To: Design
Subject: Kick-off, clear motor gearbox kit

Schools and hobby builders want a small gearmotor for walking toys, winches and linkages, with a train they can watch turning. We'll sell it as a clear-cased kit with two outputs at right angles that turn together: one across the unit, one pointing forward. Plan for 30,000 kits a year at a factory cost of about 4 euros, motor included.

**What it must do**
- Offer three speeds at the cross output, chosen during building: 18, about 50 and about 125 rpm at the motor's nominal speed.
- In the slowest build, give 0.147 N m at the cross output. When jammed, yield at about 0.22 N m there, or 0.049 N m at the forward output.
- Carry 15 N shared between the two ends of the cross output.
- Stay where it stops when the supply is cut.
- Give linkages a stroke of at least 9 mm at both outputs, using 3 mm screws.
- Draw about 2 W at the rated load.

**What it must fit**
- Our stock motor: 130 frame, 3 V, 12,900 rpm, 2.2 A stalled; 20 mm round, 15 mm over its flats, 25 mm long, with a 2 mm knurled shaft.
- Our wheels and pulleys, which take a 3 mm hexagon across the unit and a 2 mm round shaft in front.
- Our perforated plate: 60 mm wide, with holes for M3 screws on a 5 mm grid. The cross output must work beyond both edges of the plate.
- A 3 V supply outside the unit, either two cells or a reversing driver.

**Limits**
- 85 mm long, 85 mm wide and 40 mm high, without the leads. 55 g at most.
- Used indoors, for minutes at a time, by children who will hold a turning output.
- Built with a screwdriver and a light hammer. No soldering by the buyer.

Materials, processes and suppliers are open.

The designer's answer:

**What the numbers ask for**

The motor turns at 12,900 rpm and the slow output at 18, so the reduction is about 700:1. The two faster builds need about 260:1 and 100:1. Neighbouring speeds therefore differ by a factor of about 2.6, and one removable gear step of that size gives all three.

Two load cases matter. In normal use each end of the cross axle carries 7.5 N. In the bad case a child loads one end only, far outside the bearings.

**Crossing the axes**

The forward shaft has to drive an axle at right angles. A crown gear would do it efficiently, but 700:1 in steps of 2.64 takes seven meshes, and in the faster builds an efficient train can run back when the power is off. A single-start worm on a 12-tooth wheel gives 12:1 in one mesh, so five meshes are enough. Its lead is 2.2 mm on a 4.8 mm pitch diameter, an angle of 8.3 degrees. With thrust faces and journals counted, I estimate 0.38 efficiency when greased. Below one half, a load should not turn it back.

The spur train then needs 58:1: three steps of 29/11 and one of 35/11. With the worm that makes 700:1. Leaving out one or two gears gives 265:1 or 101:1.

**Folding the train**

With every gear on its own shaft in a straight row, the centres span 3 × 10 + 11.65 = 41.7 mm. Upright, that breaks the 40 mm height before the wheels are added. Laid flat it fits, but each ratio would need the motor in a different place.

So the compound gears alternate on two fixed 2 mm pins, 10 mm apart. Both pins are 10 mm from the motor's axis and 11.65 mm from the forward shaft. A stack can begin on either pin and still reach the output. Spacers fill the gaps, and a pinion with its teeth further forward picks up the next gear.

All three compound gears are the same piece, so the cost aim is served by one mould instead of three. Brass gears would last longer. But the spur gears and worm wheel hold about 1.9 cm³, and 1.9 × (8.5 − 1.4) adds 13 g to a 45 g unit, which breaks the mass limit. The compound gears and worm wheel are acetal; the pinion and worm that drive them are nylon. The output gear is clear ABS, with full teeth.

**Torque, stage by stage**

- Cross axle: 0.147 N m.
- Forward shaft: 0.147 / (12 × 0.38) = 32 mN m.
- Motor: 0.147 / (700 × 0.68 × 0.38) = 0.81 mN m, taking 0.68 for the spur meshes. It gives 0.9 mN m at its best efficiency.

**A clutch where the torque is small**

A clutch on the cross axle would have to hold 0.22 N m and would leave the forward output unguarded. Inside the output gear it guards both and holds only 49 mN m, since 49 × 12 × 0.38 = 223 mN m at the axle.

An acetal hub carries two closed bows, each with a pawl in its middle. The pawls rest in two of 12 notches, 0.35 mm deep, and click past when the output jams. They lie unstrained at rest, so the springs don't relax in storage.

At 101:1 the motor stalls before the clutch slips. It then turns 2.2 × 3 = 6.6 W into heat, which can burn a child, and two bare cells have no fuse. Before release the kit's own lead therefore needs a resettable fuse that holds 0.9 A and trips at 1.8 A, with a cover that keeps fingers off it, since a tripped one is itself hotter than 100 °C; whether it trips on two cells, whose own resistance lowers the stall current, and how hot the motor gets first are to be tested. Where the fuse sits is still to be worked out. A sleeve on the lead has to pass the 10.2 mm hole behind the motor, which leaves so little air round the fuse that the sleeve may get too hot to touch. A fuse kept warm also holds less than its 0.9 A, and at 700:1 the motor takes 0.8 A as the clutch slips. At 265:1, with one mesh fewer, the slipping clutch loads the motor 2.64 × 0.91 = 2.4 times as much, and it takes 0.2 + 2.4 × 0.6 = 1.6 A. That lies between the currents at which the fuse holds and trips, so whether it trips there, and how hot the motor gets if it doesn't, are to be tested too.

**Bearings and thrust**

Ball bearings would eat into 4 euros for a toy that runs for minutes, so all bearings are plain. The forward shaft runs in two flanged brass eyelets with 0.06 mm of play. Their flanges take the worm's thrust: 0.223 N m / 4.2 mm = 53 N as the clutch slips. The worm wheel's own 5.6 mm journals run in the nose.

The axle is 3 mm steel hexagon, 72 mm long. With 7.5 N at each end, 30 mm outside the wheel, it bends at 7.5 × 30 / 2.8 mm³ = 80 MPa, which is low for steel. A jam on one crank sets the grade: it can bring 546 MPa, as the weak spots below show, and drawn free-cutting steel yields at about 450. So the axle is 42CrMo4, hardened and tempered to yield at 800 MPa.

**A nose that splits**

The wheel's teeth are 9.6 mm across and its bearings 5.8 mm, so it can't enter a one-piece nose from the side. The nose is split down the middle. Its halves close sideways over six hooks on the front case, and two cross screws lock them. No screw has to run lengthwise beside the worm.

**Clear mouldings**

At 30,000 a year, moulding suits the case, covers, gears and cranks. Clear ABS shows the train and is tough enough for snaps, where clear polystyrene would crack. Walls are mostly 1.2 mm; the front wall, which carries the nose, is 1.6 mm. Long walls have 0.6 degrees of draft. Openings in the front wall let the mould form the backs of the nose hooks without slides. The rear case needs two slides, for its latch posts and vents. The worm is moulded in a cavity split through its axis.

The axle is sawn from drawn hexagon bar, then hardened and tempered. The forward shaft, spacers and eyelets are cold headed. Pins, screws, motor and plug are bought.

**Cranks beside the plate**

Each end of the axle carries a 17.4 mm drum with three holes at 5.3 mm radius. The drum dips 2.2 mm below the plate's top, so it has to hang outside the edge: its rim stops 31.3 mm from the centre and the plate ends at 30. Holes of 2.4 mm take 3 mm tapping screws without a nut. The forward disc has clearance holes for M3 at 5.5 mm.

The mount has two slots for M3 screws, 30 to 35 mm apart. Stops and curbs take the forces along the plate, so the clips only hold down. The case has a second pair of rails higher up its sides, and the kit a second mount for them.

**Leads without soldering**

The motor comes wired. Its 5.8 × 4.5 mm plug passes through the 10.2 mm hole for the motor's rear boss, and the leads slip aside into a slot. A comb with 1.0 mm gaps pinches the 1.2 mm leads, so a tug doesn't reach the tabs. No lead crosses a moving joint.

**Building and opening it**

1. One eyelet and the worm shaft go into the front case, and the other eyelet onto the shaft's front end. The far nose half, the worm wheel and the near half follow, then the cross screws.
2. Output gear, clutch hub and disc go on while the shaft can still be backed up.
3. Pins, gears and spacers are stacked with grease, and the rear case closes with two screws.
4. The motor slides in, and its cover and the gear cover snap on. Axle, drums and mount come last.

The gear cover lifts off for a look or fresh grease. Changing the ratio means taking off the mount, the motor with its pinion, and the rear case.

**Check against the brief**

- Size: met, at 76.5 × 74.4 × 34.8 mm.
- Mass: about 45 g, an estimate to be weighed.
- Speeds: met, at 18.4, 49 and 128 rpm at the motor's nominal speed. Speed under load is to be tested.
- Rated torque: 0.81 of the motor's 0.9 mN m. It holds only when greased; to be tested. Taken from one crank alone it is missed, since the nose's hooks yield first, and two opposed cranks twist them as hard.
- Jam limit: 0.22 N m and 49 mN m nominal. Moulding scatter may shift the clutch between 39 and 59 mN m; to be tested. With the jam on one crank it is missed, again because of the hooks.
- 15 N shared between the ends: met by estimate, with 7.5 N on each crank against about 20 N on one, where the nose's hooks begin to yield.
- Holding with the power off: expected at the cross output, to be tested. The worm doesn't hold the forward output, which has only the friction of the motor and spur gears; to be tested. At 101:1 only 8.4:1 of spur gears lies behind it, so a load there is likely to run back. A brake would take torque that the motor hardly has to spare. Question to the buyer: must the forward output hold a load as well?
- Stroke: met, at 10.6 mm across and 11 mm in front.
- Power: the motor takes 0.2 A idle and about 0.8 A as the clutch slips at 700:1, which puts the rated load near 0.6 A, or 1.8 W at 3 V; to be tested.
- Supply: missed until the lead has the fuse described above and a test shows that it trips on two cells.
- Motor, wheels and plate: met. The motor's 20 × 15 mm section has a socket of 20.2 × 15.2 mm, its 25 mm length a room of 25.2 mm, and the axle is a 3 mm hexagon. In front, 5.6 mm of shaft between the knurled end and the nose is a full 2.0 mm across. The drums clear the plate's edges by 1.3 mm and the wheel housing clears its top by 0.4 mm.
- Tools: met for the screws and snaps, with no soldering. The force to press parts onto the knurls is to be tested.
- Cost: not costed, so the 4 euros are open until moulds, materials and bought parts are priced for 30,000 kits a year. One mould for three gears, plain bearings and snap covers serve it.

Weak spots at a single crank: the full rated torque on one crank is 0.147 / 0.0053 = 28 N, and corners of the nose's hooks begin to yield at about 20 N. Lasting loads near the rating should be shared between both drums, with their cranks in line. Opposed cranks, as on a walking toy, bring no relief from twist: 14 N × 74.4 mm is as much as 28 N × 37.2 mm. A jam on one crank means 0.22 / 0.0053 = 42 N, which bends the axle at 42 × 30 / 2.8 = 450 MPa. The heat-treated axle springs back, but the nose's hooks may stay bent. Pushed up or down, the same 28 N brings one mount clip near yield, and then the second mount belongs on top. The brief sets both torques without asking for two cranks, and a clutch that slips at 59 mN m puts 59 × 12 × 0.38 / 5.3 = 51 N on one. The axle then carries 51 × 30 / 2.8 = 546 MPa of its 800. The hooks and clips fall short: before release they must be reworked to hold 51 N from one crank, and tested. For the hooks that means 51 / 20 = 2.6 times their present strength, which may cost room in the nose. The model doesn't yet have the stronger hooks and clips, nor the lead's fuse and its cover. The teeth aren't meant for continuous running at full load, and their life in a hobby kit isn't shown yet: root stress and wear of the worm stage, which takes 53 N as the clutch slips, must be worked out and then tried on greased units before release.

design.py (build123d, millimetres) builds the pieces and their assembly, and ends with product, the parts list, where each made piece names the folder of its shop programs. Its other words: bodies: what moves as one, the first standing still; joins: how the copies of a body hold; joints: a tree, each at 0 in the pose drawn; couples: gears, screws, belts and cables; cables: drawn only; order: each copy with the way it comes from, and how far; show: about six seconds of the product at work; stands: false if it is held, hung or bolted down; mounted: what a wall, door or bench holds; carries: the load of its use; yearly: how many are made in a year; spec: the ratings, loads, sizes and flows of such a product; drives: what moves each axis; tools: tool points with their payload. Part 1 of 2:

FILE: design.py
"""Clear one 130 motor, four spur meshes, a slip clutch and a worm stage.

x runs from the nose back to the motor, y along the axle, z up. The case pieces have their origin on the floor
under the axle; everything that turns is built about its own z axis.
"""
from math import acos, atan2, cos, degrees, pi, radians, sin, sqrt, tan

from build123d import *


# ---- Mouldings and fits
WALL, RIB = 1.2, 1.0
ROOF = 1.1  # thinner than the walls, so that the wheels clear it by 0.3
DRAFT, ROUND_DRAFT = 0.6, 1.0  # beside gears and on long walls; on wide round walls and in bearings
CORNER, EDGE = 0.5, 0.7  # inside corners, outside edges
GAP = 0.1  # between neighbouring mouldings
PLAY = 0.2  # on the diameter of the worm wheel's bearings, and round the motor
GEAR_PLAY = 0.1  # on the diameter of a spur gear's bore; with all play taken up, each mesh keeps a contact ratio over 1.1
SEAT = 0.04  # on the diameter of a seat that a metal part slides into
PRESS = 0.06  # on the diameter of a bore that grips, in nylon and acetal
SHAFT_PUSH = 0.02  # the same in ABS, which crazes sooner
KNURL = 0.2  # on the diameter: how far a knurl's crests rise over the seat as drawn, and cut into the hub
END_FLOAT = 0.3  # of the worm and of the worm wheel
LEAD_IN = 0.3
SIDES = (1, -1)

# ---- Spur stages
MODULE, PRESSURE_ANGLE = 0.5, 20
PINION_TEETH, WHEEL_TEETH, OUTPUT_TEETH = 11, 29, 35
SHIFT = 0.3  # pinions out, acetal wheels in; the output gear keeps full teeth, which ABS needs to fill
THINNING = 0.04  # of each tooth: twice this is the backlash, before the tooth force takes up the bores' play
WHEEL_WIDTH, GEAR_LENGTH = 2.4, 6.0
GEAR_WEB, GEAR_HUB_D, GEAR_RIM_D = 1.3, 4.8, 10.4
GEAR_NECK, GEAR_NECK_D = 0.7, 4.0  # plain ahead of the small teeth: the output gear floats past it, clear of the second gear's teeth
GATE_PAD_R, GATE_PAD_D = 3.9, 1.4  # on the web, where nothing runs
PINION_WIDTH, PINION_HUB_D, PINION_LENGTH, PINION_EYE = 2.8, 4.0, 8.0, 1.0
SOCKET_FLOOR = 0.8  # of the pinion and the clutch hub: each is pressed on until its shaft's end meets this
SPACER_D, SPACER_LENGTH, SPACER_CHAMFER = 4.0, 3.0, 0.2
SHAFT_D = 2.0
PIN_X, PIN_LENGTH, PIN_LIP_D = 7.1, 18.0, 1.5
PIN_FLOAT = 0.6  # behind each gear shaft: an ISO 2338 pin may be 0.5 over its length, and the case must still close
STACK_FRONT, STACK_REAR = 11.1, 23.4  # thrust faces of the two cases

# ---- Clutch inside the output gear
OUTPUT_X, OUTPUT_WIDTH, OUTPUT_WEB, OUTPUT_ADDENDUM = 11.2, 2.7, 1.0, 1.1
OUTPUT_FLOAT = (0.2, 0.3)  # before and behind the web: 0.35 more than the worm floats, so its thrust always goes to an eyelet
POCKET_R, NOTCH_DEPTH, NOTCHES, NOTCH_FLANK, PAWL_R = 6.75, 0.35, 12, 35, 0.6
CLUTCH_X, CLUTCH_D, SPOKE = 10.3, 4.0, 1.4
BOW_R, BOW_THICKNESS, BOW_SLOT, BOW_WIDTH, BOW_SPAN = 5.0, 0.8, 1.4, 1.6, 67  # the slot's mid-line; degrees to each side of the pawl
BOW_Z = OUTPUT_X + OUTPUT_WEB + OUTPUT_FLOAT[1] - CLUTCH_X
CLUTCH_LENGTH = BOW_Z + BOW_WIDTH

# ---- Worm stage: stub teeth; wheel and worm share the backlash so that their roots are about equally strong
WORM_MODULE, WORM_PRESSURE_ANGLE, WORM_ADDENDUM, WORM_WHEEL_ADDENDUM, WORM_ROOT_GAP = 0.7, 25, 0.8, 1.0, 0.14
WORM_WHEEL_TEETH, WORM_WHEEL_SHIFT, WORM_WHEEL_THINNING, WORM_THINNING = 12, -0.15, 0.1, 0.15
WORM_PITCH_D, WORM_LENGTH = 4.8, 7.8  # a lead angle of 8 degrees: with its thrust faces it holds the axle at rest
THROAT_R, THROAT_WIDTH = 3.0, 2.0  # the wheel's teeth wrap round the worm so far from their middle plane
HOLLOWS = (-0.6, 0.9)  # from that plane to where each flank is hollowest; the worm's lead sets the two apart
COLLAR_D, COLLAR_LENGTH = 3.4, 0.6  # the thrust faces: the shaft's collar in front, the worm's own behind
WORM_FLANGE_D = 5.0  # the worm's front end, which is pressed up to the shaft's collar
WORM_LEAD = pi * WORM_MODULE
WORM_TIP_R = WORM_PITCH_D / 2 + WORM_MODULE * WORM_ADDENDUM
WORM_WHEEL_R = WORM_MODULE * (WORM_WHEEL_TEETH / 2 + WORM_WHEEL_SHIFT)
WORM_WHEEL_TIP_R = WORM_WHEEL_R + WORM_MODULE * WORM_WHEEL_ADDENDUM
WORM_WHEEL_WIDTH, JOURNAL_D, JOURNAL_LENGTH = 5.0, 5.6, 14.4
EYELET_D, EYELET_LENGTH, EYELET_CHAMFER, FLANGE_D, FLANGE = 2.8, 3.0, 0.15, 4.2, 0.3
EYELET_BORE, SHAFT_WAY = 2.06, 2.5  # the front shaft runs in brass and clears the ABS

# ---- Where the axes lie
AXLE_Z = 8.8
SHAFT_Z = AXLE_Z + WORM_WHEEL_R + WORM_PITCH_D / 2
CENTRES = MODULE * (PINION_TEETH + WHEEL_TEETH) / 2
OUTPUT_CENTRES = MODULE * ((PINION_TEETH + OUTPUT_TEETH) / 2 + SHIFT)
PIN_Y = CENTRES / 2  # both gear shafts are as far from the motor as from each other, so the stack may begin on either
PIN_Z = SHAFT_Z + sqrt(OUTPUT_CENTRES**2 - PIN_Y**2)
MOTOR_Z = PIN_Z - CENTRES * sin(radians(60))
STEP_RATIO = WHEEL_TEETH / PINION_TEETH
OUTPUT_RATIO = OUTPUT_TEETH / PINION_TEETH
TOTAL_RATIO = STEP_RATIO**3 * OUTPUT_RATIO * WORM_WHEEL_TEETH  # 700; 265 without the first gear, 101 without the first two

# ---- Outputs
HEX_AF, AXLE_LENGTH, AXLE_CHAMFER = 3.0, 72.0, 0.5
HEX_R = HEX_AF / 2 / cos(radians(30))
CRUSH, CRUSH_R = 0.05, 0.6  # three round ribs in each hexagon socket give so much, and grip the axle
WHEEL_GRIP, DRUM_GRIP = 3.0, 4.5  # their lengths
SHAFT_X = -20.5
SHAFT_LENGTH = CLUTCH_X + CLUTCH_LENGTH - SOCKET_FLOOR - SHAFT_X
END_D, DISC_SEAT = SHAFT_D - KNURL, 5.0  # the end knurls rise to the shaft's 2 mm only, and so pass the eyelets
CRANK_HOLE = 3.2  # clears M3 crank pins in the disc; the mouth of the drums' holes
CRANK_PILOT = 2.4  # in the drums, for 3 mm tapping screws as crank pins, which need no nut behind
DRUM_D, DRUM_RIM, DRUM_DEPTH, DRUM_HUB_D = 17.4, 5.9, 7.0, 6.0
DRUM_HOLES, DRUM_THROW, DRUM_TURN, DRUM_EYE, DRUM_BOSS_D = 3, 5.3, 45, 1.8, 5.6
DISC_X, DISC_D, DISC_THICKNESS, DISC_HUB_D, DISC_LENGTH = -21.6, 18.0, 1.5, 4.6, 8.5
DISC_HOLES, DISC_THROW, DISC_TURN, DISC_EYE = 4, 5.5, 5, 1.4
DISC_BOSS_HEIGHT, DISC_RIB_R, DISC_RIB_HEIGHT = 0.6, 7.5, 2.4

# ---- Gear case
CASE_FRONT, SEAM, CASE_REAR = 9.1, 17.5, 25.0
FRONT_WALL = 1.6  # it carries the nose
CHAMBER_FRONT = CASE_FRONT + FRONT_WALL
CASE_HALF, CASE_BOTTOM, CASE_TOP = 14.2, 4.4, 34.9
BILGE_Z, EAVE_Z, ROOF_HALF, CASE_CORNER = 10.0, 30.0, 10.0, 2.2
KEEL_HALF = 6.4
RUNNER_Y = 11.5  # outer face of the two runners that the case stands on
LUG_Y, LUG_Z, LUG_D = 13.8, 18.8, 4.7
PIN_BOSS_D, PIN_BOSS_X, PIN_WEB_X, PAD_D = 4.8, 6.5, 7.5, 3.8
SPIGOT_D, SPIGOT_X, SPIGOT_FOOT, THRUST_D, HUB_ROOM = 5.0, 4.2, 0.7, 7.0, 0.6
WORM_X = SPIGOT_X - FLANGE - END_FLOAT / 2 - WORM_LENGTH
FRONT_EYELET_X = WORM_X - COLLAR_LENGTH - END_FLOAT / 2 - FLANGE
BOX_HALF, BOX_BOTTOM, BOX_TOP = 5.4, 10.1, 22.1  # the nose halves close round this
HOOK_X, HOOK_LIP, HOOK_HEIGHT, HOOK_PITCH, HOOK_PLAY = 5.6, 1.3, 3.8, 5.4, 0.03
HOOK_LEVELS = [SHAFT_Z + s * HOOK_PITCH / 2 for s in SIDES]
FOOT_X, FOOT_HALF, FOOT_TOP, FOOT_R = 5.1, 4.7, 8.7, 6.1  # the keel runs on under the box, up to this radius about the axle
FOOT_WALL, FOOT_WAY = 1.8, FOOT_HALF + 2 * GAP  # behind each hook; the nose clears the hook's round root
FOOT_HOOK_BOTTOM, FOOT_HOOK_BACK, FOOT_HOOK_ROOT = 6.0, 7.6, 0.4  # its hooks lie below the axle, those of the box above it
FOOT_PLAY = (0.2, 0.07)  # behind such a hook, below and above: it bears evenly as the nose pitches, and shares a pull with the box's hooks
RAIL_X, RAIL_Z, RAIL_HEIGHT, RAIL_LAND, RAIL_OUT = 10.5, 14.5, 1.5, 0.4, 0.9
KEY_Y, KEY_Z, KEY_D, KEY_LENGTH = 9.0, 8.6, 1.2, 1.5

# ---- Gear cover
LID_Z = 31.2  # where it meets the side walls
TONGUE_ROOT, TONGUE_TIP, TONGUE_LENGTH = 7.1, 3.2, 3.0
GRIP_LENGTH, GRIP_Y, GRIP_HEIGHT = 4.4, 13.1, 1.3
LEG_Y, LEG_LENGTH, LEG_BOTTOM, LEG_BARB, LEG_LAND, LEDGE_Z = 11.4, 3.0, 28.5, 0.55, 0.2, 30.2

# ---- Screws: 2 mm pan-head tapping screws
SCREW_D, HEAD_D, HEAD_HEIGHT, LONG_SCREW, SHORT_SCREW = 2.0, 3.8, 1.66, 14, 10
PILOT, CLEARANCE = 1.6, 2.2

# ---- Nose
BLOCK_FRONT, BLOCK_TOP, BLOCK_HALF = 0.5, 23.4, 6.7
TOP_SCREW, TIP_SCREW, SCREW_BOSS_D = (2.1, 21.3), (-8.1, 8.9), 4.4
NEAR_BOSSES, POINT_COVER = (7.0, 4.0), 0.4  # heights under the two heads; how far the points stay inside the far half
BARREL_R, BARREL_FRONT, NOSE_TIP, TIP_R = 4.9, -5.6, -9.6, 2.5
FIN_TOP, FIN_TIP, FIN_HALF = 20.9, 18.1, 0.9
HOUSING_R, AXLE_BOSS_R, AXLE_BOSS_HALF = 6.1, 4.3, 7.0
WHEEL_ROOM, TOOTH_ROOM = (WORM_WHEEL_WIDTH + END_FLOAT) / 2, 0.3
CHIN = ((-8.1, 6.9), (-3, 4.5))  # lower edge of the web from the tip's screw to the wheel's housing
APRON_X = 3.0  # behind the axle's boss the block comes down over the case's foot
CORING_BOTTOM, CORING_TOP = 13.2, 18.7
PEGS, PEG_D, PEG_LENGTH = ((-7.4, 12.1), (-6.2, 6.9)), 1.5, 1.3

# ---- Motor of the 130 frame; its front face is z = 0 of its own pieces
MOTOR_RPM = 12900
MOTOR_X, MOTOR_D, MOTOR_FLATS, MOTOR_LENGTH = 26.2, 20.0, 15.0, 25.0
CAN_LENGTH, CAN_WALL, CAP_KEY, STOP_AT, STOP_R = 21.5, 0.6, 1.3, -6.6, 1.9
MOTOR_SHAFT, FRONT_BOSS_D, FRONT_BOSS, REAR_BOSS_D, REAR_BOSS = 9.5, 6.0, 1.6, 10.0, 2.0
TERMINAL_Y, TERMINAL_EYE, TERMINAL_WIDTH, STRIP = 8.0, -27.7, 2.0, 0.3
CORE_AT, CORE_LENGTH, CORE_R, POLE, AIR_GAP, COMMUTATOR_R = -12.5, 9.0, 6.5, 1.8, 0.4, 1.8
COIL_FROM, COIL_TO, COIL_DEPTH, BRUSH_AT, BRUSH_WIDTH = 2.0, 4.8, 1.8, -23.2, 1.6

# ---- Cradle and motor cover
SOCKET_END, PINION_WAY = 28.2, 7.3
CENTRING_R, CENTRING_Y = 0.6, 4.0  # six ribs in the socket touch the can
GUIDE_FOOT, GUIDE_IN, GUIDE_OUT, GUIDE_TOP = 6.6, 8.3, 9.25, 11.2  # two ribs on the floor, inside the cover's skirt
FLOOR_Z, FLOOR_THICKNESS, FLOOR_HALF, FLOOR_END, KERB_TOP = 8.0, 1.5, 11.0, 50.4, 12.0
CRADLE_END, CRADLE_HALF, CRADLE_WALL = 37.3, 14.0, 1.3
SADDLE_TOP, SADDLE_HALF, SADDLE_FOOT, RIDGE_TOP = 26.9, 9.3, 21.2, 28.2
VENT_FRONT, VENT_REAR, VENT_BOTTOM, VENT_TOP = 30.5, 35.7, 23.2, 26.9
POST_FRONT, POST_REAR, POST_IN, POST_OUT, POST_BOTTOM, POST_TOP, POST_CORNER = 31.6, 40.4, 13.3, 15.4, 10.0, 22.4, 1.8
POST_NOTCH, POST_WINDOW, POST_FLUTE_X = (38.8, POST_REAR, 14.6, 17.2), (35.2, 37.0, 13.2, 15.8), 33.7
COVER_FRONT, COVER_REAR, COVER_R, COVER_Z, COVER_TOP, COVER_BOTTOM = 37.6, 52.6, 14.0, 18.8, 28.4, 9.5
COVER_PLAY = 0.15
VISOR_HALF, VISOR_END, VISOR_CORNER = 11.6, 47.0, 1.5
SLOT_END, SLOT_MOUTH, SLOT_THROAT = 45.6, 3.4, 2.0
SKIRT_HALF = 9.3
LATCH_FRONT, LATCH_HEIGHT, BARB, BARB_LAND = 35.2, 3.4, 0.65, 0.4
COVER_RIB_X, COVER_RIB_PITCH, COVER_RIBS = 44.3, 5.1, 4
LEAD_SLOT = 3.2
COMB_GAP, COMB_BOTTOM, COMB_TOP, COMB_HEIGHT = 1.0, 10.6, 13.2, 2.3  # pinches the two 1.2 mm leads
COMB_PITCH = COMB_GAP + WALL

# ---- Mount: slots for M3 screws, 30 or 35 apart, on the 5 mm grid of a perforated hobby plate
BASE_TOP, BASE_THICKNESS, BASE_HALF, BASE_CORNER = 4.1, 1.8, 18.4, 1.5
BASE_BOTTOM = BASE_TOP - BASE_THICKNESS
EAR_X, EAR_WIDTH, EAR_HALF = 21.6, 7.4, 20.3
SLOT_WIDTH, SLOT_IN, SLOT_OUT = 3.2, 15.0, 17.5
CHEEK_FRONT, CHEEK_REAR, CHEEK_TOP, CHEEK_Y, CHEEK_WALL = 9.6, 18.2, 10.2, 15.35, 1.5
GUSSETS, GUSSET_HEIGHT = (12.5, 17.4), 4.6
CLIP_FRONT, CLIP_REAR, CLIP_TOP, CLIP_PLAY = 11.2, 16.6, 16.5, 0.02
TAB_FRONT, TAB_Y = 13.3, 19.3  # a finger spreads the clip by this
STOP_PLAY, STOP_THICKNESS, STOP_LEAD = 0.05, 1.6, 1.0
STOP_IN, STOP_OUT = 7.3, RUNNER_Y + WALL  # each stop reaches across its runner's end and makes a corner with the curb
FRONT_STOP, REAR_STOP = 10.8, 7.0  # their tops; the cradle lands on the front ones if the case is turned round
CURB_LENGTH, CURB_TOP, SEAT_Y = 1.6, 6.8, 7.0  # the runners stand on four seats, between curbs
BASE_WINDOW, BLADE = (9, 7), 1.8

PLUG_AT, PLUG_SIZE, PLUG_PITCH, PLUG_POLE_Z, LEAD_D = (55, 31, 0), (5.8, 6.8, 4.5), 2.0, 2.0, 1.2
LOW = (Align.CENTER, Align.CENTER, Align.MIN)


# ---- Planes and shared outlines
def rearward(x):
    """A plane across the unit that looks to the motor; sketches on it are in (y, z)."""
    return Plane((x, 0, 0), x_dir=(0, 1, 0), z_dir=(1, 0, 0))


def forward(x):
    """A plane across the unit that looks to the nose; sketches on it are in (-y, z)."""
    return Plane((x, 0, 0), x_dir=(0, -1, 0), z_dir=(-1, 0, 0))


def both_sides(points):
    """A symmetric outline from its right half, given from the bottom up."""
    return [*points, *((-u, v) for u, v in reversed(points))]


def corners(u0, u1, v0, v1):
    return (u0, v0), (u1, v0), (u1, v1), (u0, v1)


def polar(r, angle):
    return r * cos(angle), r * sin(angle)


def edges_at(part, axis, where):
    """The edges that lie in one plane across an axis."""
    return part.edges().filter_by_position(axis, where - 0.01, where + 0.01)


def case_outline(inset=0.0):
    """The eight-sided section of the gear chamber; an inset of one wall leaves the thinner roof."""
    top = CASE_TOP + inset * (1 - ROOF / WALL)
    with BuildSketch() as outline:
        Polygon(*both_sides([(KEEL_HALF, CASE_BOTTOM), (CASE_HALF, BILGE_Z), (CASE_HALF, EAVE_Z), (ROOF_HALF, top)]), align=None)
        fillet(outline.vertices(), CASE_CORNER)
        if inset:
            offset(amount=-inset)
    return outline.sketch


def motor_outline(grow=0.0):
    """The 130 frame: a round with two flats."""
    with BuildSketch() as outline:
        Circle(MOTOR_D / 2 + grow)
        Rectangle(2 * MOTOR_D, MOTOR_FLATS + 2 * grow, mode=Mode.INTERSECT)
    return outline.sketch


def cover_outline(grow=0.0, bottom=COVER_BOTTOM):
    """The motor cover's section: round sides, flat top and bottom."""
    with BuildSketch() as outline:
        with Locations((0, COVER_Z)):
            Circle(COVER_R + grow)
        Polygon(*corners(-MOTOR_D, MOTOR_D, bottom, COVER_TOP + grow), align=None, mode=Mode.INTERSECT)
    return outline.sketch


def tongue_outline(grow=0.0):
    """The gear cover's tongue, seen from above."""
    root, tip = TONGUE_ROOT + grow, TONGUE_TIP + grow
    with BuildSketch() as outline:
        Polygon((SEAM, -root), (SEAM + TONGUE_LENGTH + grow, -tip), (SEAM + TONGUE_LENGTH + grow, tip), (SEAM, root), align=None)
    return outline.sketch


def tooth_outline(teeth, module, pressure_angle, thickness, root, foot, tip, turn=0.0):
    """Involute teeth whose roots are round up to `foot`, the first at `turn`; each flank is one arc through three points of the involute."""
    alpha = radians(pressure_angle)
    pitch = module * teeth / 2
    base = pitch * cos(alpha)

    def half_angle(r):
        roll = acos(min(base / r, 1))
        return thickness / 2 / pitch + tan(alpha) - alpha - tan(roll) + roll

    start = max(base, foot)
    flank = [(r, half_angle(r)) for r in (start, 0.6 * start + 0.4 * tip, tip)]
    step, shoulder = 2 * pi / teeth, half_angle(start)
    with BuildSketch() as outline:
        with BuildLine():
            for middle in (turn + k * step for k in range(teeth)):
                rising = [polar(r, middle - a) for r, a in flank]
                falling = [polar(r, middle + a) for r, a in reversed(flank)]
                ThreePointArc(*rising)
                ThreePointArc(rising[-1], polar(tip, middle), falling[0])
                ThreePointArc(*falling)
                ThreePointArc(polar(foot, middle + shoulder), polar(root, middle + step / 2), polar(foot, middle + step - shoulder))
                if start > foot:
                    Line(polar(foot, middle - shoulder), rising[0])
                    Line(falling[-1], polar(foot, middle + shoulder))
        make_face()
    return outline.sketch


def gear_outline(teeth, shift, addendum=1.0):
    """A spur gear of the train, its first tooth on +x."""
    middle = MODULE * (teeth / 2 + shift)
    thickness = MODULE * (pi / 2 + 2 * shift * tan(radians(PRESSURE_ANGLE))) - THINNING
    return tooth_outline(teeth, MODULE, PRESSURE_ANGLE, thickness, middle - 1.25 * MODULE, middle - MODULE, middle + addendum * MODULE)


def bore(d, z0, z1):
    """A round bore along z with a lead-in at each end."""
    r, lead = d / 2, LEAD_IN
    with BuildPart() as hole:
        with BuildSketch(Plane.XZ):
            Polygon((0, z0), (r + lead, z0), (r, z0 + lead), (r, z1 - lead), (r + lead, z1), (0, z1), align=None)
        revolve(axis=Axis.Z)
    return hole.part


def hex_socket(z0, z1, grip_from, grip_to):
    """A socket along z for the 3 mm hexagon. Its flats carry the torque over their whole length; a crush rib on every other one holds the axle in."""
    with BuildPart() as hole:
        with BuildSketch(Plane.XY.offset(z0)):
            RegularPolygon((HEX_AF + SEAT) / 2, 6, major_radius=False)
        extrude(amount=z1 - z0)
        with BuildSketch(Plane.XY.offset(grip_from)):
            with PolarLocations(HEX_AF / 2 - CRUSH + CRUSH_R, 3, 30):
                Circle(CRUSH_R)
        extrude(amount=grip_to - grip_from, mode=Mode.SUBTRACT)
    return hole.part


# ---- Gear chamber
def lid_seat(lift=0.0):
    """The room that the gear cover takes out of the front case; its floor falls towards the seam."""
    front = CHAMBER_FRONT + lift
    fall = (SEAM - front) * tan(radians(DRAFT))
    with BuildPart() as seat:
        with BuildSketch(Plane.XZ):
            Polygon((front, LID_Z + fall), (SEAM, LID_Z), (SEAM, CASE_TOP + 1), (front, CASE_TOP + 1), align=None)
        extrude(amount=CASE_HALF + 2, both=True)
    return seat.part


def hook_windows():
    """Openings in the front wall through which the mould forms the backs of the six nose hooks."""
    with BuildPart() as windows:
        with BuildSketch(forward(CHAMBER_FRONT)):
            with Locations(*((s * (BOX_HALF + HOOK_LIP / 2), z) for s in SIDES for z in HOOK_LEVELS)):
                Rectangle(HOOK_LIP + 2 * GAP, HOOK_HEIGHT + GAP)
        extrude(amount=CHAMBER_FRONT - HOOK_X - HOOK_LIP, taper=DRAFT)
        fillet([e for e in edges_at(windows, Axis.X, HOOK_X + HOOK_LIP) if abs(e.center().Y) < BOX_HALF], 0.25)
        with BuildSketch(forward(CHAMBER_FRONT + CORNER)):
            with Locations(*((s * (FOOT_HALF + HOOK_LIP / 2), (FOOT_HOOK_BOTTOM + FOOT_TOP) / 2) for s in SIDES)):
                Rectangle(HOOK_LIP + 2 * GAP, FOOT_TOP - FOOT_HOOK_BOTTOM + GAP)
        extrude(amount=CHAMBER_FRONT + CORNER - FOOT_HOOK_BACK, taper=DRAFT)
        fillet([e for e in edges_at(windows, Axis.X, FOOT_HOOK_BACK) if abs(e.center().Y) < FOOT_HALF], FOOT_HOOK_ROOT)
    return windows.part


def foot():
    """The keel's end under the nose: a cored block with a hook on each side, whose front follows the worm wheel's room."""
    root = CASE_FRONT + EDGE
    with BuildPart() as block:
        with BuildSketch(forward(root)):
            Polygon(*corners(-FOOT_HALF, FOOT_HALF, CASE_BOTTOM + (SEAM - root) * tan(radians(DRAFT)), FOOT_TOP), align=None)
            Polygon(*corners(-FOOT_HALF - HOOK_LIP, FOOT_HALF + HOOK_LIP, FOOT_HOOK_BOTTOM, FOOT_TOP), align=None)
        extrude(amount=root - FOOT_X, taper=DRAFT)
        with Locations(Plane.XZ), Locations((0, AXLE_Z)):
            Hole(FOOT_R)
        with BuildSketch(rearward(FOOT_X)):
            with Locations((0, (CASE_BOTTOM + FOOT_TOP) / 2)):
                RectangleRounded(2 * (FOOT_HALF - FOOT_WALL), FOOT_TOP - CASE_BOTTOM - 2 * WALL, CORNER)
        extrude(amount=CASE_FRONT - FOOT_X, taper=DRAFT, mode=Mode.SUBTRACT)
    return block.part


def runner_outline():
    """The two runners under the chamber's lower slopes."""
    slope = (BILGE_Z - CASE_BOTTOM) / (CASE_HALF - KEEL_HALF)
    with BuildSketch() as outline:
        Polygon(*((y, CASE_BOTTOM) for y in (RUNNER_Y - WALL, RUNNER_Y)),
                *((y, CASE_BOTTOM + (y - KEEL_HALF) * slope + WALL) for y in (RUNNER_Y, RUNNER_Y - WALL)), align=None)
        mirror(about=Plane.YZ)
    return outline.sketch


def make_front_case():
    inner, depth = CHAMBER_FRONT, SEAM - CASE_FRONT
    lugs = [(s * LUG_Y, LUG_Z) for s in SIDES]
    pins = [(s * PIN_Y, PIN_Z) for s in SIDES]
    with BuildPart() as case:
        extrude(forward(SEAM) * case_outline(), depth, taper=DRAFT)
        fillet(case.faces().sort_by(Axis.X)[0].edges(), EDGE)
        # Runners, screw lugs, and the rails that a mount clips over, below or on top
        extrude(forward(SEAM) * runner_outline(), depth, dir=(-1, 0, 0), taper=DRAFT)
        with BuildSketch(forward(SEAM)):
            with Locations(*lugs):
                Circle(LUG_D / 2)
        extrude(amount=depth, taper=DRAFT)
        with BuildSketch(Plane.XY, mode=Mode.PRIVATE) as rails:
            Polygon((CASE_HALF - WALL / 2, RAIL_Z - RAIL_HEIGHT), (CASE_HALF + RAIL_OUT, RAIL_Z - RAIL_LAND),
                    (CASE_HALF + RAIL_OUT, RAIL_Z), (CASE_HALF - WALL / 2, RAIL_Z), align=None)
            mirror(about=Plane.YZ)
            mirror(about=Plane.XZ.offset(-(CASE_BOTTOM + CASE_TOP) / 2))
        extrude(forward(SEAM) * rails.sketch, SEAM - RAIL_X, dir=(-1, 0, 0), taper=DRAFT)
        extrude(forward(SEAM) * case_outline(WALL), SEAM - inner, taper=DRAFT, mode=Mode.SUBTRACT)
        # A ledge under each shoulder takes a barb of the gear cover
        with BuildSketch(rearward(inner)):
            with Locations(*((s * (LEG_Y + GAP + WALL / 2), LEDGE_Z) for s in SIDES)):
                Rectangle(WALL, WALL, align=(Align.CENTER, Align.MIN))
        extrude(amount=LEG_LENGTH + 2 * GAP, taper=DRAFT)
        fillet([e for e in edges_at(case, Axis.X, inner) if e.center().Z < LEDGE_Z - GAP], CORNER)
        add(lid_seat(), mode=Mode.SUBTRACT)
        with BuildSketch(rearward(inner)):
            with Locations(*lugs):
                Circle(LUG_D / 2 - GAP)
        extrude(amount=SEAM - inner, taper=DRAFT)
        # Round-nosed bosses of the two gear shafts with a web between them, and thrust pads inside
        with BuildSketch(forward(CASE_FRONT)):
            with Locations(*pins):
                Circle(PIN_BOSS_D / 2)
        extrude(amount=CASE_FRONT - PIN_BOSS_X, taper=2)
        fillet(edges_at(case, Axis.X, PIN_BOSS_X), CORNER)
        with BuildSketch(forward(CASE_FRONT)):
            with Locations((0, PIN_Z)):
                Rectangle(2 * PIN_Y, RIB)
        extrude(amount=CASE_FRONT - PIN_WEB_X, taper=ROUND_DRAFT)
        with BuildSketch(rearward(inner)):
            with Locations(*pins):
                Circle(PAD_D / 2)
        extrude(amount=STACK_FRONT - inner)
        # A webbed box fills the nose's rear end; two hooks on each of its sides reach into the nose halves
        with BuildSketch(forward(CASE_FRONT)):
            Polygon(*corners(-BOX_HALF, BOX_HALF, BOX_BOTTOM, BOX_TOP), align=None)
            with Locations(*((0, z) for z in HOOK_LEVELS)):
                Rectangle(2 * (BOX_HALF + HOOK_LIP), HOOK_HEIGHT)
        extrude(amount=CASE_FRONT - HOOK_X, taper=DRAFT)
        with BuildSketch(rearward(HOOK_X)) as pockets:
            Polygon(*corners(WALL - BOX_HALF, BOX_HALF - WALL, BOX_BOTTOM + WALL, BOX_TOP - WALL), align=None)
            with Locations((0, SHAFT_Z)):
                Rectangle(2 * BOX_HALF, WALL, mode=Mode.SUBTRACT)
            fillet(pockets.vertices(), CORNER)
        extrude(amount=CASE_FRONT - HOOK_X, taper=DRAFT, mode=Mode.SUBTRACT)
        fillet([e for e in edges_at(case, Axis.X, CASE_FRONT).filter_by(Axis.Y) if abs(e.length - 2 * BOX_HALF) < GAP], CORNER)
        add(foot())
        add(hook_windows(), mode=Mode.SUBTRACT)
        # Spigot: the nose's pilot and the seat of the front shaft's rear eyelet
        with BuildSketch(forward(CASE_FRONT)):
            with Locations((0, SHAFT_Z)):
                Circle(SPIGOT_D / 2)
        extrude(amount=CASE_FRONT - SPIGOT_X, taper=DRAFT)
        with Locations(forward(CASE_FRONT)), Locations((0, SHAFT_Z)):
            Cone(SPIGOT_D / 2 + SPIGOT_FOOT, SPIGOT_D / 2 - GAP, 2 * SPIGOT_FOOT, align=LOW)
        # A ring keeps the output gear off the wall; the clutch hub runs free inside it
        with BuildSketch(rearward(inner)):
            with Locations((0, SHAFT_Z)):
                Circle(THRUST_D / 2)
        extrude(amount=OUTPUT_X - OUTPUT_FLOAT[0] - inner)
        with Locations(rearward(OUTPUT_X)), Locations((0, SHAFT_Z)):
            Hole((CLUTCH_D + HUB_ROOM) / 2, OUTPUT_X - CLUTCH_X + HUB_ROOM)
        # Holes: screws, gear shafts with a lip that keeps them in, front shaft
        with BuildSketch(rearward(CASE_FRONT)):
            with Locations(*lugs):
                Circle(CLEARANCE / 2)
        extrude(amount=depth, taper=-DRAFT, mode=Mode.SUBTRACT)
        with Locations(rearward(STACK_FRONT)), Locations(*pins):
            CounterSinkHole((SHAFT_D + SEAT) / 2, SHAFT_D / 2 + LEAD_IN, STACK_FRONT - PIN_X, 90)
            Hole(PIN_LIP_D / 2, STACK_FRONT - PIN_BOSS_X)
        with Locations(forward(SPIGOT_X)), Locations((0, SHAFT_Z)):
            CounterSinkHole((EYELET_D + SEAT) / 2, EYELET_D / 2 + LEAD_IN, EYELET_LENGTH, 90)
        with BuildSketch(rearward(SPIGOT_X + EYELET_LENGTH)):
            with Locations((0, SHAFT_Z)):
                Circle(SHAFT_WAY / 2)
        extrude(amount=OUTPUT_X - SPIGOT_X, taper=-ROUND_DRAFT, mode=Mode.SUBTRACT)
    return case.part


def make_gear_cover():
    """Snaps in from above: the arch springs as two barbs pass the front case's ledges, and a pinch on the grips frees them."""
    front, roof, barb = CHAMBER_FRONT + GAP, CASE_TOP - ROOF, LEDGE_Z - GAP / 2
    with BuildPart() as cover:
        extrude(forward(SEAM) * case_outline(), SEAM - CASE_FRONT, taper=DRAFT)
        extrude(forward(SEAM) * case_outline(WALL), SEAM - CASE_FRONT, taper=DRAFT, mode=Mode.SUBTRACT)
        add(lid_seat(GAP), mode=Mode.INTERSECT)
        extrude(Plane.XY.offset(roof) * tongue_outline(), ROOF)
        # A finger grip on each shoulder
        with BuildSketch(forward(front + GRIP_LENGTH)):
            with Locations(*((s * (GRIP_Y - WALL / 2), LID_Z + GAP + GRIP_HEIGHT / 2) for s in SIDES)):
                Rectangle(WALL, GRIP_HEIGHT)
        extrude(amount=GRIP_LENGTH, taper=DRAFT)
        # Legs, ahead of the wheels, with a ramp of 25 degrees
        with BuildSketch(rearward(front)):
            Polygon((LEG_Y - RIB, LEG_BOTTOM), (LEG_Y - GAP, LEG_BOTTOM), (LEG_Y + LEG_BARB, barb - LEG_LAND), (LEG_Y + LEG_BARB, barb),
                    (LEG_Y, barb), (LEG_Y, LID_Z + WALL), (LEG_Y - RIB, roof - GAP), align=None)
            mirror(about=Plane.YZ)
        extrude(amount=LEG_LENGTH, dir=(1, 0, 0))
    return cover.part


def cover_way():
    """The room that the motor cover and its two latches slide into."""
    with BuildPart() as way:
        extrude(rearward(CRADLE_END) * cover_outline(COVER_PLAY), COVER_REAR - CRADLE_END, taper=-ROUND_DRAFT)
        with BuildSketch(rearward(POST_FRONT)):
            Polygon(*corners(-POST_IN, POST_IN, POST_BOTTOM - 1, POST_TOP + 1), align=None)
        extrude(amount=POST_REAR - POST_FRONT, taper=-DRAFT)
        with BuildSketch(rearward(LATCH_FRONT - 2 * GAP)):
            with Locations((0, COVER_Z)):
                Rectangle(2 * (COVER_R + COVER_PLAY), LATCH_HEIGHT + 4 * GAP)
        extrude(amount=CRADLE_END - LATCH_FRONT + 4 * GAP)
    return way.part


def latch_windows():
    with BuildPart() as windows:
        with BuildSketch(Plane.XZ):
            Polygon(*corners(LATCH_FRONT - 2 * GAP, COVER_FRONT + GAP, COVER_Z - LATCH_HEIGHT / 2 - 2 * GAP, COVER_Z + LATCH_HEIGHT / 2 + 2 * GAP), align=None)
        extrude(amount=POST_OUT + 1, both=True)
    return windows.part


def saddle_vents():
    """A window in each shoulder of the saddle lets the motor cool."""
    with BuildPart() as vents:
        with BuildSketch(Plane.XZ.offset(SADDLE_HALF + RIB)):
            Polygon(*corners(VENT_FRONT, VENT_REAR, VENT_BOTTOM, VENT_TOP), align=None)
        extrude(amount=POST_OUT - SADDLE_HALF - RIB)
        mirror(about=Plane.XZ)
    return vents.part


def make_rear_case():
    inner, depth = CASE_REAR - WALL, CASE_REAR - SEAM
    floor_top, inside = FLOOR_Z + FLOOR_THICKNESS, CRADLE_HALF - CRADLE_WALL
    lugs = [(s * LUG_Y, LUG_Z) for s in SIDES]
    pins = [(s * PIN_Y, PIN_Z) for s in SIDES]
    with BuildPart() as case:
        # Latch posts, each with two windows, a flute and two lugs that guide the cover
        with BuildSketch(Plane.XZ.offset(POST_IN)) as post:
            Polygon(*corners(POST_FRONT, POST_REAR, POST_BOTTOM, POST_TOP), align=None)
            fillet(post.vertices().group_by(Axis.X)[0], POST_CORNER)
            Polygon(*corners(*POST_NOTCH), align=None, mode=Mode.SUBTRACT)
            Polygon(*corners(*POST_WINDOW), align=None, mode=Mode.SUBTRACT)
        extrude(amount=POST_OUT - POST_IN)
        with BuildSketch(Plane.XZ.offset(POST_OUT)):
            with Locations((POST_FLUTE_X, (POST_BOTTOM + POST_TOP) / 2)):
                Rectangle(RIB, POST_TOP - POST_BOTTOM - 2 * RIB)
        extrude(amount=-WALL / 3, mode=Mode.SUBTRACT)
        mirror(about=Plane.XZ)
        add(cover_way(), mode=Mode.SUBTRACT)
        add(latch_windows(), mode=Mode.SUBTRACT)
        # Shell, runners and screw lugs
        extrude(rearward(SEAM) * case_outline(), depth, taper=DRAFT)
        fillet(edges_at(case, Axis.X, CASE_REAR), EDGE)
        extrude(rearward(SEAM) * runner_outline(), depth, dir=(1, 0, 0), taper=DRAFT)
        with BuildSketch(rearward(SEAM)):
            with Locations(*lugs):
                Circle(LUG_D / 2)
        extrude(amount=depth, taper=DRAFT)
        extrude(rearward(SEAM) * case_outline(WALL), depth - WALL, taper=DRAFT, mode=Mode.SUBTRACT)
        fillet(edges_at(case, Axis.X, inner), CORNER)
        with BuildSketch(forward(inner)):
            with Locations(*lugs):
                Circle(LUG_D / 2 - GAP)
        extrude(amount=depth - WALL, taper=DRAFT)
        extrude(Plane.XY.offset(CASE_TOP - 1.5 * WALL) * tongue_outline(GAP), 2 * WALL, mode=Mode.SUBTRACT)
        # Two keys reach into the front case's lower corners
        with BuildSketch(forward(inner)):
            with Locations(*((s * KEY_Y, KEY_Z) for s in SIDES)):
                Circle(KEY_D / 2 + LEAD_IN)
        extrude(amount=depth - WALL, taper=DRAFT)
        with BuildSketch(forward(SEAM)):
            with Locations(*((s * KEY_Y, KEY_Z) for s in SIDES)):
                Circle(KEY_D / 2)
        extrude(amount=KEY_LENGTH, taper=2)
        # Cradle: a floor with kerbs, and a saddle over the motor
        root = CASE_REAR - EDGE
        with BuildSketch(rearward(root)):
            Polygon(*corners(-FLOOR_HALF, FLOOR_HALF, FLOOR_Z, floor_top), align=None)
        extrude(amount=FLOOR_END - root, taper=DRAFT)
        with BuildSketch(Plane.XY, mode=Mode.PRIVATE) as kerbs:
            Polygon((FLOOR_HALF - 1, FLOOR_Z + 0.2), (FLOOR_HALF, FLOOR_Z + 0.3), (CRADLE_HALF, BILGE_Z + 0.3), (CRADLE_HALF, KERB_TOP),
                    (inside, KERB_TOP), (inside, KERB_TOP - 1), (FLOOR_HALF - 1, floor_top - 0.2), align=None)
            mirror(about=Plane.YZ)
        extrude(rearward(root) * kerbs.sketch, CRADLE_END - root, dir=(1, 0, 0), taper=DRAFT)
        with BuildSketch(rearward(root)):
            Polygon(*both_sides([(CRADLE_HALF, SADDLE_FOOT), (CRADLE_HALF, SADDLE_FOOT + CRADLE_WALL), (SADDLE_HALF + CRADLE_WALL, RIDGE_TOP),
                                 (SADDLE_HALF, RIDGE_TOP), (SADDLE_HALF, SADDLE_TOP)]), align=None)
            Polygon(*both_sides([(inside, SADDLE_FOOT), (inside, SADDLE_FOOT + RIB), (SADDLE_HALF + CRADLE_WALL, SADDLE_TOP - CRADLE_WALL)]),
                    align=None, mode=Mode.SUBTRACT)
        extrude(amount=CRADLE_END - root, taper=DRAFT)
        add(saddle_vents(), mode=Mode.SUBTRACT)
        # Two ribs guide the cover's skirt at its stiff rear end, so that a push from the side never reaches the latches
        with BuildSketch(Plane.XY, mode=Mode.PRIVATE) as guides:
            Polygon((GUIDE_FOOT, FLOOR_Z + FLOOR_THICKNESS / 2), (GUIDE_OUT, FLOOR_Z + FLOOR_THICKNESS / 2), (GUIDE_OUT, GUIDE_TOP), (GUIDE_IN, GUIDE_TOP),
                    align=None)
            mirror(about=Plane.YZ)
        extrude(rearward(CASE_REAR) * guides.sketch, FLOOR_END - CASE_REAR, dir=(1, 0, 0), taper=DRAFT)
        # Socket for the front of a 130 motor, 20 round and 15 over the flats
        on_motor = rearward(CASE_REAR) * Pos(0, MOTOR_Z)
        extrude(on_motor * motor_outline(WALL + GAP), SOCKET_END - CASE_REAR, taper=DRAFT)
        extrude(on_motor * motor_outline(PLAY / 2), SOCKET_END - CASE_REAR, taper=-DRAFT, mode=Mode.SUBTRACT)
        with BuildSketch(on_motor):
            with GridLocations(2 * CENTRING_Y, MOTOR_FLATS + 2 * CENTRING_R, 2, 2):
                Circle(CENTRING_R)
            with PolarLocations(MOTOR_D / 2 + CENTRING_R, 2):
                Circle(CENTRING_R)
        extrude(amount=SOCKET_END - CASE_REAR - LEAD_IN)
        with BuildSketch(rearward(CASE_REAR)):
            with Locations((0, MOTOR_Z)):
                Circle(PINION_WAY / 2 + WALL)
        extrude(amount=MOTOR_X - CASE_REAR)
        # Seats of the gear shafts
        with BuildSketch(rearward(STACK_REAR)):
            with Locations(*pins):
                Circle(PAD_D / 2)
        extrude(amount=MOTOR_X - STACK_REAR)
        with Locations(forward(STACK_REAR)), Locations(*pins):
            CounterSinkHole((SHAFT_D + SEAT) / 2, SHAFT_D / 2 + LEAD_IN, PIN_X + PIN_LENGTH + PIN_FLOAT - STACK_REAR, 90)
        with Locations(rearward(MOTOR_X)), Locations((0, MOTOR_Z)):
            CounterSinkHole(PINION_WAY / 2, PINION_WAY / 2 + LEAD_IN, MOTOR_X - inner, 90)
        with Locations(forward(SEAM)), Locations(*lugs):
            CounterSinkHole(PILOT / 2, CLEARANCE / 2, depth, 90)
    return case.part


# ---- Motor cover
def cover_room():
    """The inside of the motor cover, open below, with the slots that free its side walls from the visor."""
    roof = COVER_TOP - WALL
    with BuildPart() as room:
        extrude(rearward(COVER_FRONT) * cover_outline(-WALL, COVER_BOTTOM - 1), COVER_REAR - WALL - COVER_FRONT, taper=ROUND_DRAFT)
        with BuildSketch(rearward(COVER_FRONT)):
            Polygon(*corners(-SKIRT_HALF, SKIRT_HALF, COVER_BOTTOM - 1, COVER_Z), align=None)
        extrude(amount=COVER_REAR - WALL - COVER_FRONT, taper=ROUND_DRAFT)
        with BuildSketch(Plane.XZ) as slot:
            Polygon((COVER_FRONT, roof - SLOT_MOUTH), (SLOT_END, roof - SLOT_THROAT), (SLOT_END, roof - (SLOT_END - COVER_FRONT) * tan(radians(ROUND_DRAFT))),
                    (COVER_FRONT, roof), align=None)
            fillet(slot.vertices().group_by(Axis.X)[-1], CORNER)
        extrude(amount=COVER_R + 1, both=True)
    return room.part


def make_motor_cover():
    inner, roof = COVER_REAR - WALL, COVER_TOP - WALL
    motor_top = MOTOR_Z + MOTOR_FLATS / 2
    with BuildPart() as cover:
        extrude(rearward(COVER_FRONT) * cover_outline(), COVER_REAR - COVER_FRONT, taper=ROUND_DRAFT)
        fillet(cover.faces().sort_by(Axis.X)[-1].edges(), EDGE)
        # The visor is wider than the flat top, and round at its front corners
        with BuildSketch(rearward(COVER_FRONT)):
            Polygon(*corners(-VISOR_HALF, VISOR_HALF, roof - CORNER, COVER_TOP), align=None)
        extrude(amount=VISOR_END - COVER_FRONT, taper=ROUND_DRAFT)
        add(cover_room(), mode=Mode.SUBTRACT)
        fillet([e for e in edges_at(cover, Axis.X, COVER_FRONT).filter_by(Axis.Z) if e.center().Z > roof], VISOR_CORNER)
        # Ribs with sloping noses hold the motor down
        with BuildSketch(forward(inner)):
            with Locations((0, motor_top + GAP)), GridLocations(COVER_RIB_PITCH, 0, COVER_RIBS, 1):
                Rectangle(WALL, roof - motor_top + GAP, align=(Align.CENTER, Align.MIN))
        extrude(amount=inner - COVER_RIB_X, taper=DRAFT)
        with BuildSketch(Plane.XZ):
            Polygon((COVER_RIB_X, motor_top), (COVER_RIB_X + 2 * WALL, motor_top), (COVER_RIB_X, motor_top + WALL), align=None)
        extrude(amount=SKIRT_HALF, both=True, mode=Mode.SUBTRACT)
        # Latches, with a ramp of 20 degrees
        back, face = COVER_R - WALL + GAP, COVER_R - GAP
        with BuildSketch(Plane.XY.offset(COVER_Z)):
            Polygon((LATCH_FRONT, back), (COVER_FRONT, back), (COVER_FRONT, COVER_R + BARB), (COVER_FRONT - BARB_LAND, COVER_R + BARB),
                    (LATCH_FRONT, face), align=None)
            mirror(about=Plane.XZ)
        extrude(amount=LATCH_HEIGHT / 2, both=True)
        # Seat for the motor's rear boss. The plug of the wired motor is threaded through it, and the leads slip aside into the slot
        with Locations(forward(inner)), Locations((0, MOTOR_Z)):
            CounterSinkHole(REAR_BOSS_D / 2 + GAP, REAR_BOSS_D / 2 + GAP + LEAD_IN, WALL, 90)
        with BuildSketch(rearward(inner)):
            with Locations((0, MOTOR_Z)):
                Rectangle(2 * COVER_R, LEAD_SLOT)
        extrude(amount=WALL, mode=Mode.SUBTRACT)
        # The leads are pressed into a comb, which keeps a pull off the motor's tabs
        with BuildSketch(rearward(COVER_REAR)):
            with Locations((TERMINAL_Y - COMB_PITCH / 2, (COMB_BOTTOM + COMB_TOP) / 2)), GridLocations(COMB_PITCH, 0, 3, 1):
                RectangleRounded(WALL, COMB_TOP - COMB_BOTTOM, LEAD_IN)
        extrude(amount=COMB_HEIGHT)
        chamfer(cover.edges().group_by(Axis.X)[-1], 0.2)
    return cover.part


# ---- Nose
def foot_way(bottom, back):
    """The side view of the room that the case's foot, or one of its hooks, takes in the nose."""
    front, top, (below, above) = FOOT_X - GAP, FOOT_TOP + GAP, FOOT_PLAY
    with BuildSketch() as way:
        Polygon((front, bottom), (back + below, bottom), (back + above, top), (front, top), align=None)
        fillet(way.vertices().sort_by(Axis.X)[-1], FOOT_HOOK_ROOT)
        with Locations((0, AXLE_Z)):
            Circle(FOOT_R - GAP, mode=Mode.SUBTRACT)
    return way.sketch


def nose_room():
    """The inside of the near nose half: rooms of worm and wheel, their bearings, and the chambers round the spigot and the foot."""
    worm_r, wheel_r = WORM_TIP_R + TOOTH_ROOM, WORM_WHEEL_TIP_R + TOOTH_ROOM
    front, seat = FRONT_EYELET_X, FRONT_EYELET_X - EYELET_LENGTH
    with BuildPart() as room:
        with BuildSketch(Plane.XY.offset(SHAFT_Z)):
            Polygon((NOSE_TIP - 1, 0), (NOSE_TIP - 1, SHAFT_WAY / 2), (seat, SHAFT_WAY / 2), (seat, EYELET_D / 2), (front, EYELET_D / 2),
                    (front + 0.05, worm_r), (SPIGOT_X - 0.05, worm_r), (SPIGOT_X, SPIGOT_D / 2), (HOOK_X, SPIGOT_D / 2), (HOOK_X, 0), align=None)
        revolve(axis=Axis((0, 0, SHAFT_Z), (1, 0, 0)))
        split(bisect_by=Plane.XZ)
        with BuildSketch(Plane.XZ):
            with Locations((0, AXLE_Z)):
                Circle(wheel_r)
        extrude(amount=WHEEL_ROOM, taper=DRAFT)
        with BuildSketch(Plane.XZ):
            with Locations((0, AXLE_Z)):
                Circle((JOURNAL_D + PLAY) / 2 + WORM_WHEEL_WIDTH / 2 * tan(radians(ROUND_DRAFT)))
        extrude(amount=AXLE_BOSS_HALF, taper=ROUND_DRAFT)
        with BuildSketch(Plane.XZ) as pockets:
            Polygon(*corners(BLOCK_FRONT + WALL, SPIGOT_X - 0.15, CORING_BOTTOM, CORING_TOP), align=None)
            Polygon(*corners(HOOK_X - 3 * GAP, CASE_FRONT + 1, BOX_BOTTOM - GAP, BOX_TOP + GAP), align=None)
            fillet(pockets.vertices(), CORNER)
            with Locations((CASE_FRONT, (BOX_BOTTOM + BOX_TOP) / 2)):  # clears the fillets at the box's foot
                Trapezoid(BOX_TOP - BOX_BOTTOM + 2 * CORNER, CORNER, 45, rotation=90, align=(Align.CENTER, Align.MIN))
        extrude(amount=BLOCK_HALF - WALL, taper=DRAFT)
        extrude(Plane.XZ * foot_way(CASE_BOTTOM - 1, CASE_FRONT + 1), FOOT_WAY, dir=(0, -1, 0), taper=DRAFT)
    return room.part


def wheel_housing():
    """Housing and bearing of the worm wheel on the near side: two round steps with blended edges."""
    with BuildPart() as housing:
        for r, height in ((HOUSING_R, WHEEL_ROOM + WALL), (AXLE_BOSS_R, AXLE_BOSS_HALF)):
            with BuildSketch(Plane.XZ):
                with Locations((0, AXLE_Z)):
                    Circle(r)
            extrude(amount=height, taper=DRAFT)
        fillet([e for e in housing.edges().filter_by(GeomType.CIRCLE) if e.center().Y < -WALL], CORNER)
    return housing.part

def nose_half(top_boss, tip_boss):
    """What both nose halves share, on the near side, with screw bosses of the given heights."""
    with BuildPart() as half:
        # Barrel round the worm, and the front shaft's bearing
        with BuildSketch(Plane.XY.offset(SHAFT_Z)):
            Polygon((NOSE_TIP, 0), (NOSE_TIP + 0.05, TIP_R), (BARREL_FRONT - 1.2, TIP_R + 0.1), (BARREL_FRONT - 0.6, BARREL_R - 1),
                    (BARREL_FRONT + 0.4, BARREL_R), (BLOCK_FRONT + 1, BARREL_R), (BLOCK_FRONT + 1, 0), align=None)
        revolve(axis=Axis((0, 0, SHAFT_Z), (1, 0, 0)))
        split(bisect_by=Plane.XZ)
        # Fin along the joint
        with BuildSketch(Plane.XZ):
            Polygon((NOSE_TIP + GAP, TIP_SCREW[1]), (BLOCK_FRONT + 1, TIP_SCREW[1]), (BLOCK_FRONT + 1, FIN_TOP), (BARREL_FRONT + 0.2, FIN_TOP),
                    (NOSE_TIP + GAP, FIN_TIP), align=None)
            Polygon(*CHIN, *((x, AXLE_Z) for x, _ in reversed(CHIN)), align=None)
        extrude(amount=FIN_HALF)
        # Block that closes over the front case's hooks
        with BuildSketch(Plane.XZ) as block:
            Polygon((BLOCK_FRONT, AXLE_Z), (APRON_X, CASE_BOTTOM), (CASE_FRONT, CASE_BOTTOM), (CASE_FRONT, BLOCK_TOP), (BLOCK_FRONT, BLOCK_TOP), align=None)
            fillet(block.vertices().group_by(Axis.X)[0].sort_by(Axis.Y)[-1], SCREW_BOSS_D / 2 - 2 * GAP)
        extrude(amount=BLOCK_HALF, taper=DRAFT)
        add(wheel_housing())
        # Screw bosses, and pads behind the pegs
        for (x, z), r, height in ((TOP_SCREW, SCREW_BOSS_D / 2, top_boss), (TIP_SCREW, SCREW_BOSS_D / 2, tip_boss),
                                  *((peg, PEG_D / 2 + WALL, PEG_LENGTH + WALL) for peg in PEGS)):
            with BuildSketch(Plane.XZ):
                with Locations((x, z)):
                    Circle(r)
            extrude(amount=height, taper=DRAFT)
        add(nose_room(), mode=Mode.SUBTRACT)
        # Windows for the hooks
        with BuildSketch(Plane.XZ.offset(BLOCK_HALF - WALL)):
            with Locations(*((HOOK_X + HOOK_LIP + HOOK_PLAY, z) for z in HOOK_LEVELS)):
                Rectangle(HOOK_LIP + 2 * GAP, HOOK_HEIGHT + 2 * GAP, align=(Align.MAX, Align.CENTER))
        extrude(amount=WALL, mode=Mode.SUBTRACT)
        window = foot_way(FOOT_HOOK_BOTTOM - FOOT_HOOK_ROOT, FOOT_HOOK_BACK)
        extrude(Plane.XZ.offset(FOOT_WAY) * window, BLOCK_HALF - FOOT_WAY, dir=(0, -1, 0), mode=Mode.SUBTRACT)
    return half.part


def make_near_nose():
    with BuildPart() as half:
        add(nose_half(*NEAR_BOSSES))
        with BuildSketch(Plane.XZ):
            with Locations(TOP_SCREW, TIP_SCREW):
                Circle(CLEARANCE / 2)
        extrude(amount=max(NEAR_BOSSES), mode=Mode.SUBTRACT)
        with Locations(Plane.XZ), Locations(*PEGS), Locations(Rotation(180, 0, 0)):
            CounterSinkHole((PEG_D + GAP) / 2, PEG_D / 2 + LEAD_IN, PEG_LENGTH + 2 * GAP, 90)
    return half.part


def make_far_nose():
    bosses = [length - near + POINT_COVER for length, near in zip((LONG_SCREW, SHORT_SCREW), NEAR_BOSSES)]
    with BuildPart() as half:
        mirror(nose_half(*bosses), about=Plane.XZ)
        with Locations(Plane.XZ), Locations(TOP_SCREW, TIP_SCREW):
            CounterSinkHole(PILOT / 2, CLEARANCE / 2, max(bosses), 90)
        with BuildSketch(Plane.XZ):
            with Locations(*PEGS):
                Circle(PEG_D / 2)
        extrude(amount=PEG_LENGTH)
        chamfer(half.edges().group_by(Axis.Y)[0], LEAD_IN)
    return half.part


# ---- Mount
def clip_windows():
    """Openings in the base through which the mould forms the undersides of the clips' hooks and tabs."""
    hook, tab = RAIL_Z + CLIP_PLAY - BASE_BOTTOM, CLIP_TOP - WALL - BASE_BOTTOM
    tab_root = CHEEK_Y + CHEEK_WALL - 2 * tab * tan(radians(DRAFT))
    with BuildPart() as windows:
        for x0, x1, y0, y1, height in ((CLIP_FRONT, CLIP_REAR, CHEEK_Y - BLADE, CHEEK_Y, hook), (TAB_FRONT, CLIP_REAR, tab_root, EAR_HALF, tab)):
            with BuildSketch(Plane.XY.offset(BASE_BOTTOM)):
                with Locations(*(((x0 + x1) / 2, s * (y0 + y1) / 2) for s in SIDES)):
                    Rectangle(x1 - x0 + 2 * GAP, y1 - y0)
            extrude(amount=height, taper=DRAFT)
    return windows.part


def mount_posts(x0, x1, y0, y1, top):
    """Two drafted blocks that stand on the base, one on each side."""
    with BuildPart() as posts:
        with BuildSketch(Plane.XY.offset(BASE_TOP)):
            with Locations(*(((x0 + x1) / 2, s * (y0 + y1) / 2) for s in SIDES)):
                Rectangle(abs(x1 - x0), y1 - y0)
        extrude(amount=top - BASE_TOP, taper=DRAFT)
    return posts.part


def make_mount():
    """The user screws it to a plate and clips the case in. Stops and curbs take all that pushes along the plate; the clips only hold down."""
    front, rear = CASE_FRONT - STOP_PLAY, CASE_REAR + STOP_PLAY
    outer, nib = CHEEK_Y + CHEEK_WALL, CASE_HALF
    with BuildPart() as mount:
        with BuildSketch(Plane.XY.offset(BASE_BOTTOM)) as base:
            Polygon(*corners(front - STOP_THICKNESS, EAR_X, -BASE_HALF, BASE_HALF), align=None)
            with Locations((EAR_X, 0)):
                Rectangle(EAR_WIDTH, 2 * EAR_HALF)
            fillet([v for v in base.vertices() if abs(v.Y) > BASE_HALF + GAP or v.X < front], BASE_CORNER)
            with Locations((rear, 0)):
                Rectangle(2 * STOP_THICKNESS, 2 * STOP_OUT)
            with Locations((SEAM, 0)):
                RectangleRounded(*BASE_WINDOW, BASE_CORNER, mode=Mode.SUBTRACT)
            with Locations(*((EAR_X, s * (SLOT_IN + SLOT_OUT) / 2) for s in SIDES)):
                SlotCenterToCenter(SLOT_OUT - SLOT_IN, SLOT_WIDTH, rotation=90, mode=Mode.SUBTRACT)
        extrude(amount=BASE_THICKNESS)
        # Cheeks, each with two gussets and a clip whose sloping nose rides over the case's rail
        add(mount_posts(CHEEK_FRONT, CHEEK_REAR, CHEEK_Y, outer, CHEEK_TOP))
        add(mount_posts(CLIP_FRONT, CLIP_REAR, nib, outer, CLIP_TOP))
        add(mount_posts(TAB_FRONT, CLIP_REAR, CHEEK_Y, TAB_Y, CLIP_TOP))
        with BuildSketch(rearward(CLIP_FRONT)):
            Polygon((nib, RAIL_Z), (CHEEK_Y, CLIP_TOP), (nib, CLIP_TOP), align=None)
            mirror(about=Plane.YZ)
        extrude(amount=CLIP_REAR - CLIP_FRONT, mode=Mode.SUBTRACT)
        for x in GUSSETS:
            with BuildSketch(rearward(x)):
                Polygon((outer - WALL / 4, BASE_TOP), (BASE_HALF, BASE_TOP), (outer - WALL / 4, BASE_TOP + GUSSET_HEIGHT), align=None)
                mirror(about=Plane.YZ)
            extrude(amount=RIB / 2, both=True)
        add(clip_windows(), mode=Mode.SUBTRACT)
        # At each end of the case: two stops, and a seat and a curb for each runner; stops and curbs lead the case in
        seat = CASE_BOTTOM + (rear - CURB_LENGTH - SEAM) * tan(radians(DRAFT))
        for x, out, top in ((front, -1, FRONT_STOP), (rear, 1, REAR_STOP)):
            add(mount_posts(x, x + out * STOP_THICKNESS, STOP_IN, STOP_OUT, top))
            chamfer(edges_at(mount, Axis.Z, top).group_by(Axis.X)[0 if out > 0 else -1], STOP_LEAD)
            ends = x + out * STOP_THICKNESS / 4, x - out * CURB_LENGTH
            add(mount_posts(*ends, SEAT_Y, RUNNER_Y + GAP, seat))
            add(mount_posts(*ends, RUNNER_Y, STOP_OUT, CURB_TOP))
        chamfer([e for e in edges_at(mount, Axis.Z, CURB_TOP) if abs(e.center().Y) < RUNNER_Y + GAP], EDGE)
        # The rear stops run out into the ears' edge
        ear, end = EAR_X + EAR_WIDTH / 2, rear + STOP_THICKNESS
        with BuildSketch(Plane.XY.offset(BASE_BOTTOM)):
            Polygon((ear, STOP_OUT), (end, STOP_OUT - STOP_THICKNESS), (end, STOP_OUT), align=None)
            mirror(about=Plane.XZ)
        extrude(amount=REAR_STOP - BASE_BOTTOM, mode=Mode.SUBTRACT)
    return mount.part


# ---- Gears
def make_pinion():
    """The one for 700:1, pressed on teeth first until the motor's shaft bottoms in it; through the eye it can be pushed off again."""
    hub = PINION_LENGTH - PINION_WIDTH
    with BuildPart() as gear:
        with BuildSketch(Plane.XY.offset(hub)):
            Circle(PINION_HUB_D / 2)
        extrude(amount=-hub, taper=DRAFT)
        extrude(Plane.XY.offset(hub) * gear_outline(PINION_TEETH, SHIFT), PINION_WIDTH)
        with Locations((0, 0, PINION_LENGTH)):
            CounterSinkHole((SHAFT_D - PRESS) / 2, SHAFT_D / 2 + LEAD_IN, PINION_LENGTH - SOCKET_FLOOR, 90)
            Hole(PINION_EYE / 2)
    return gear.part
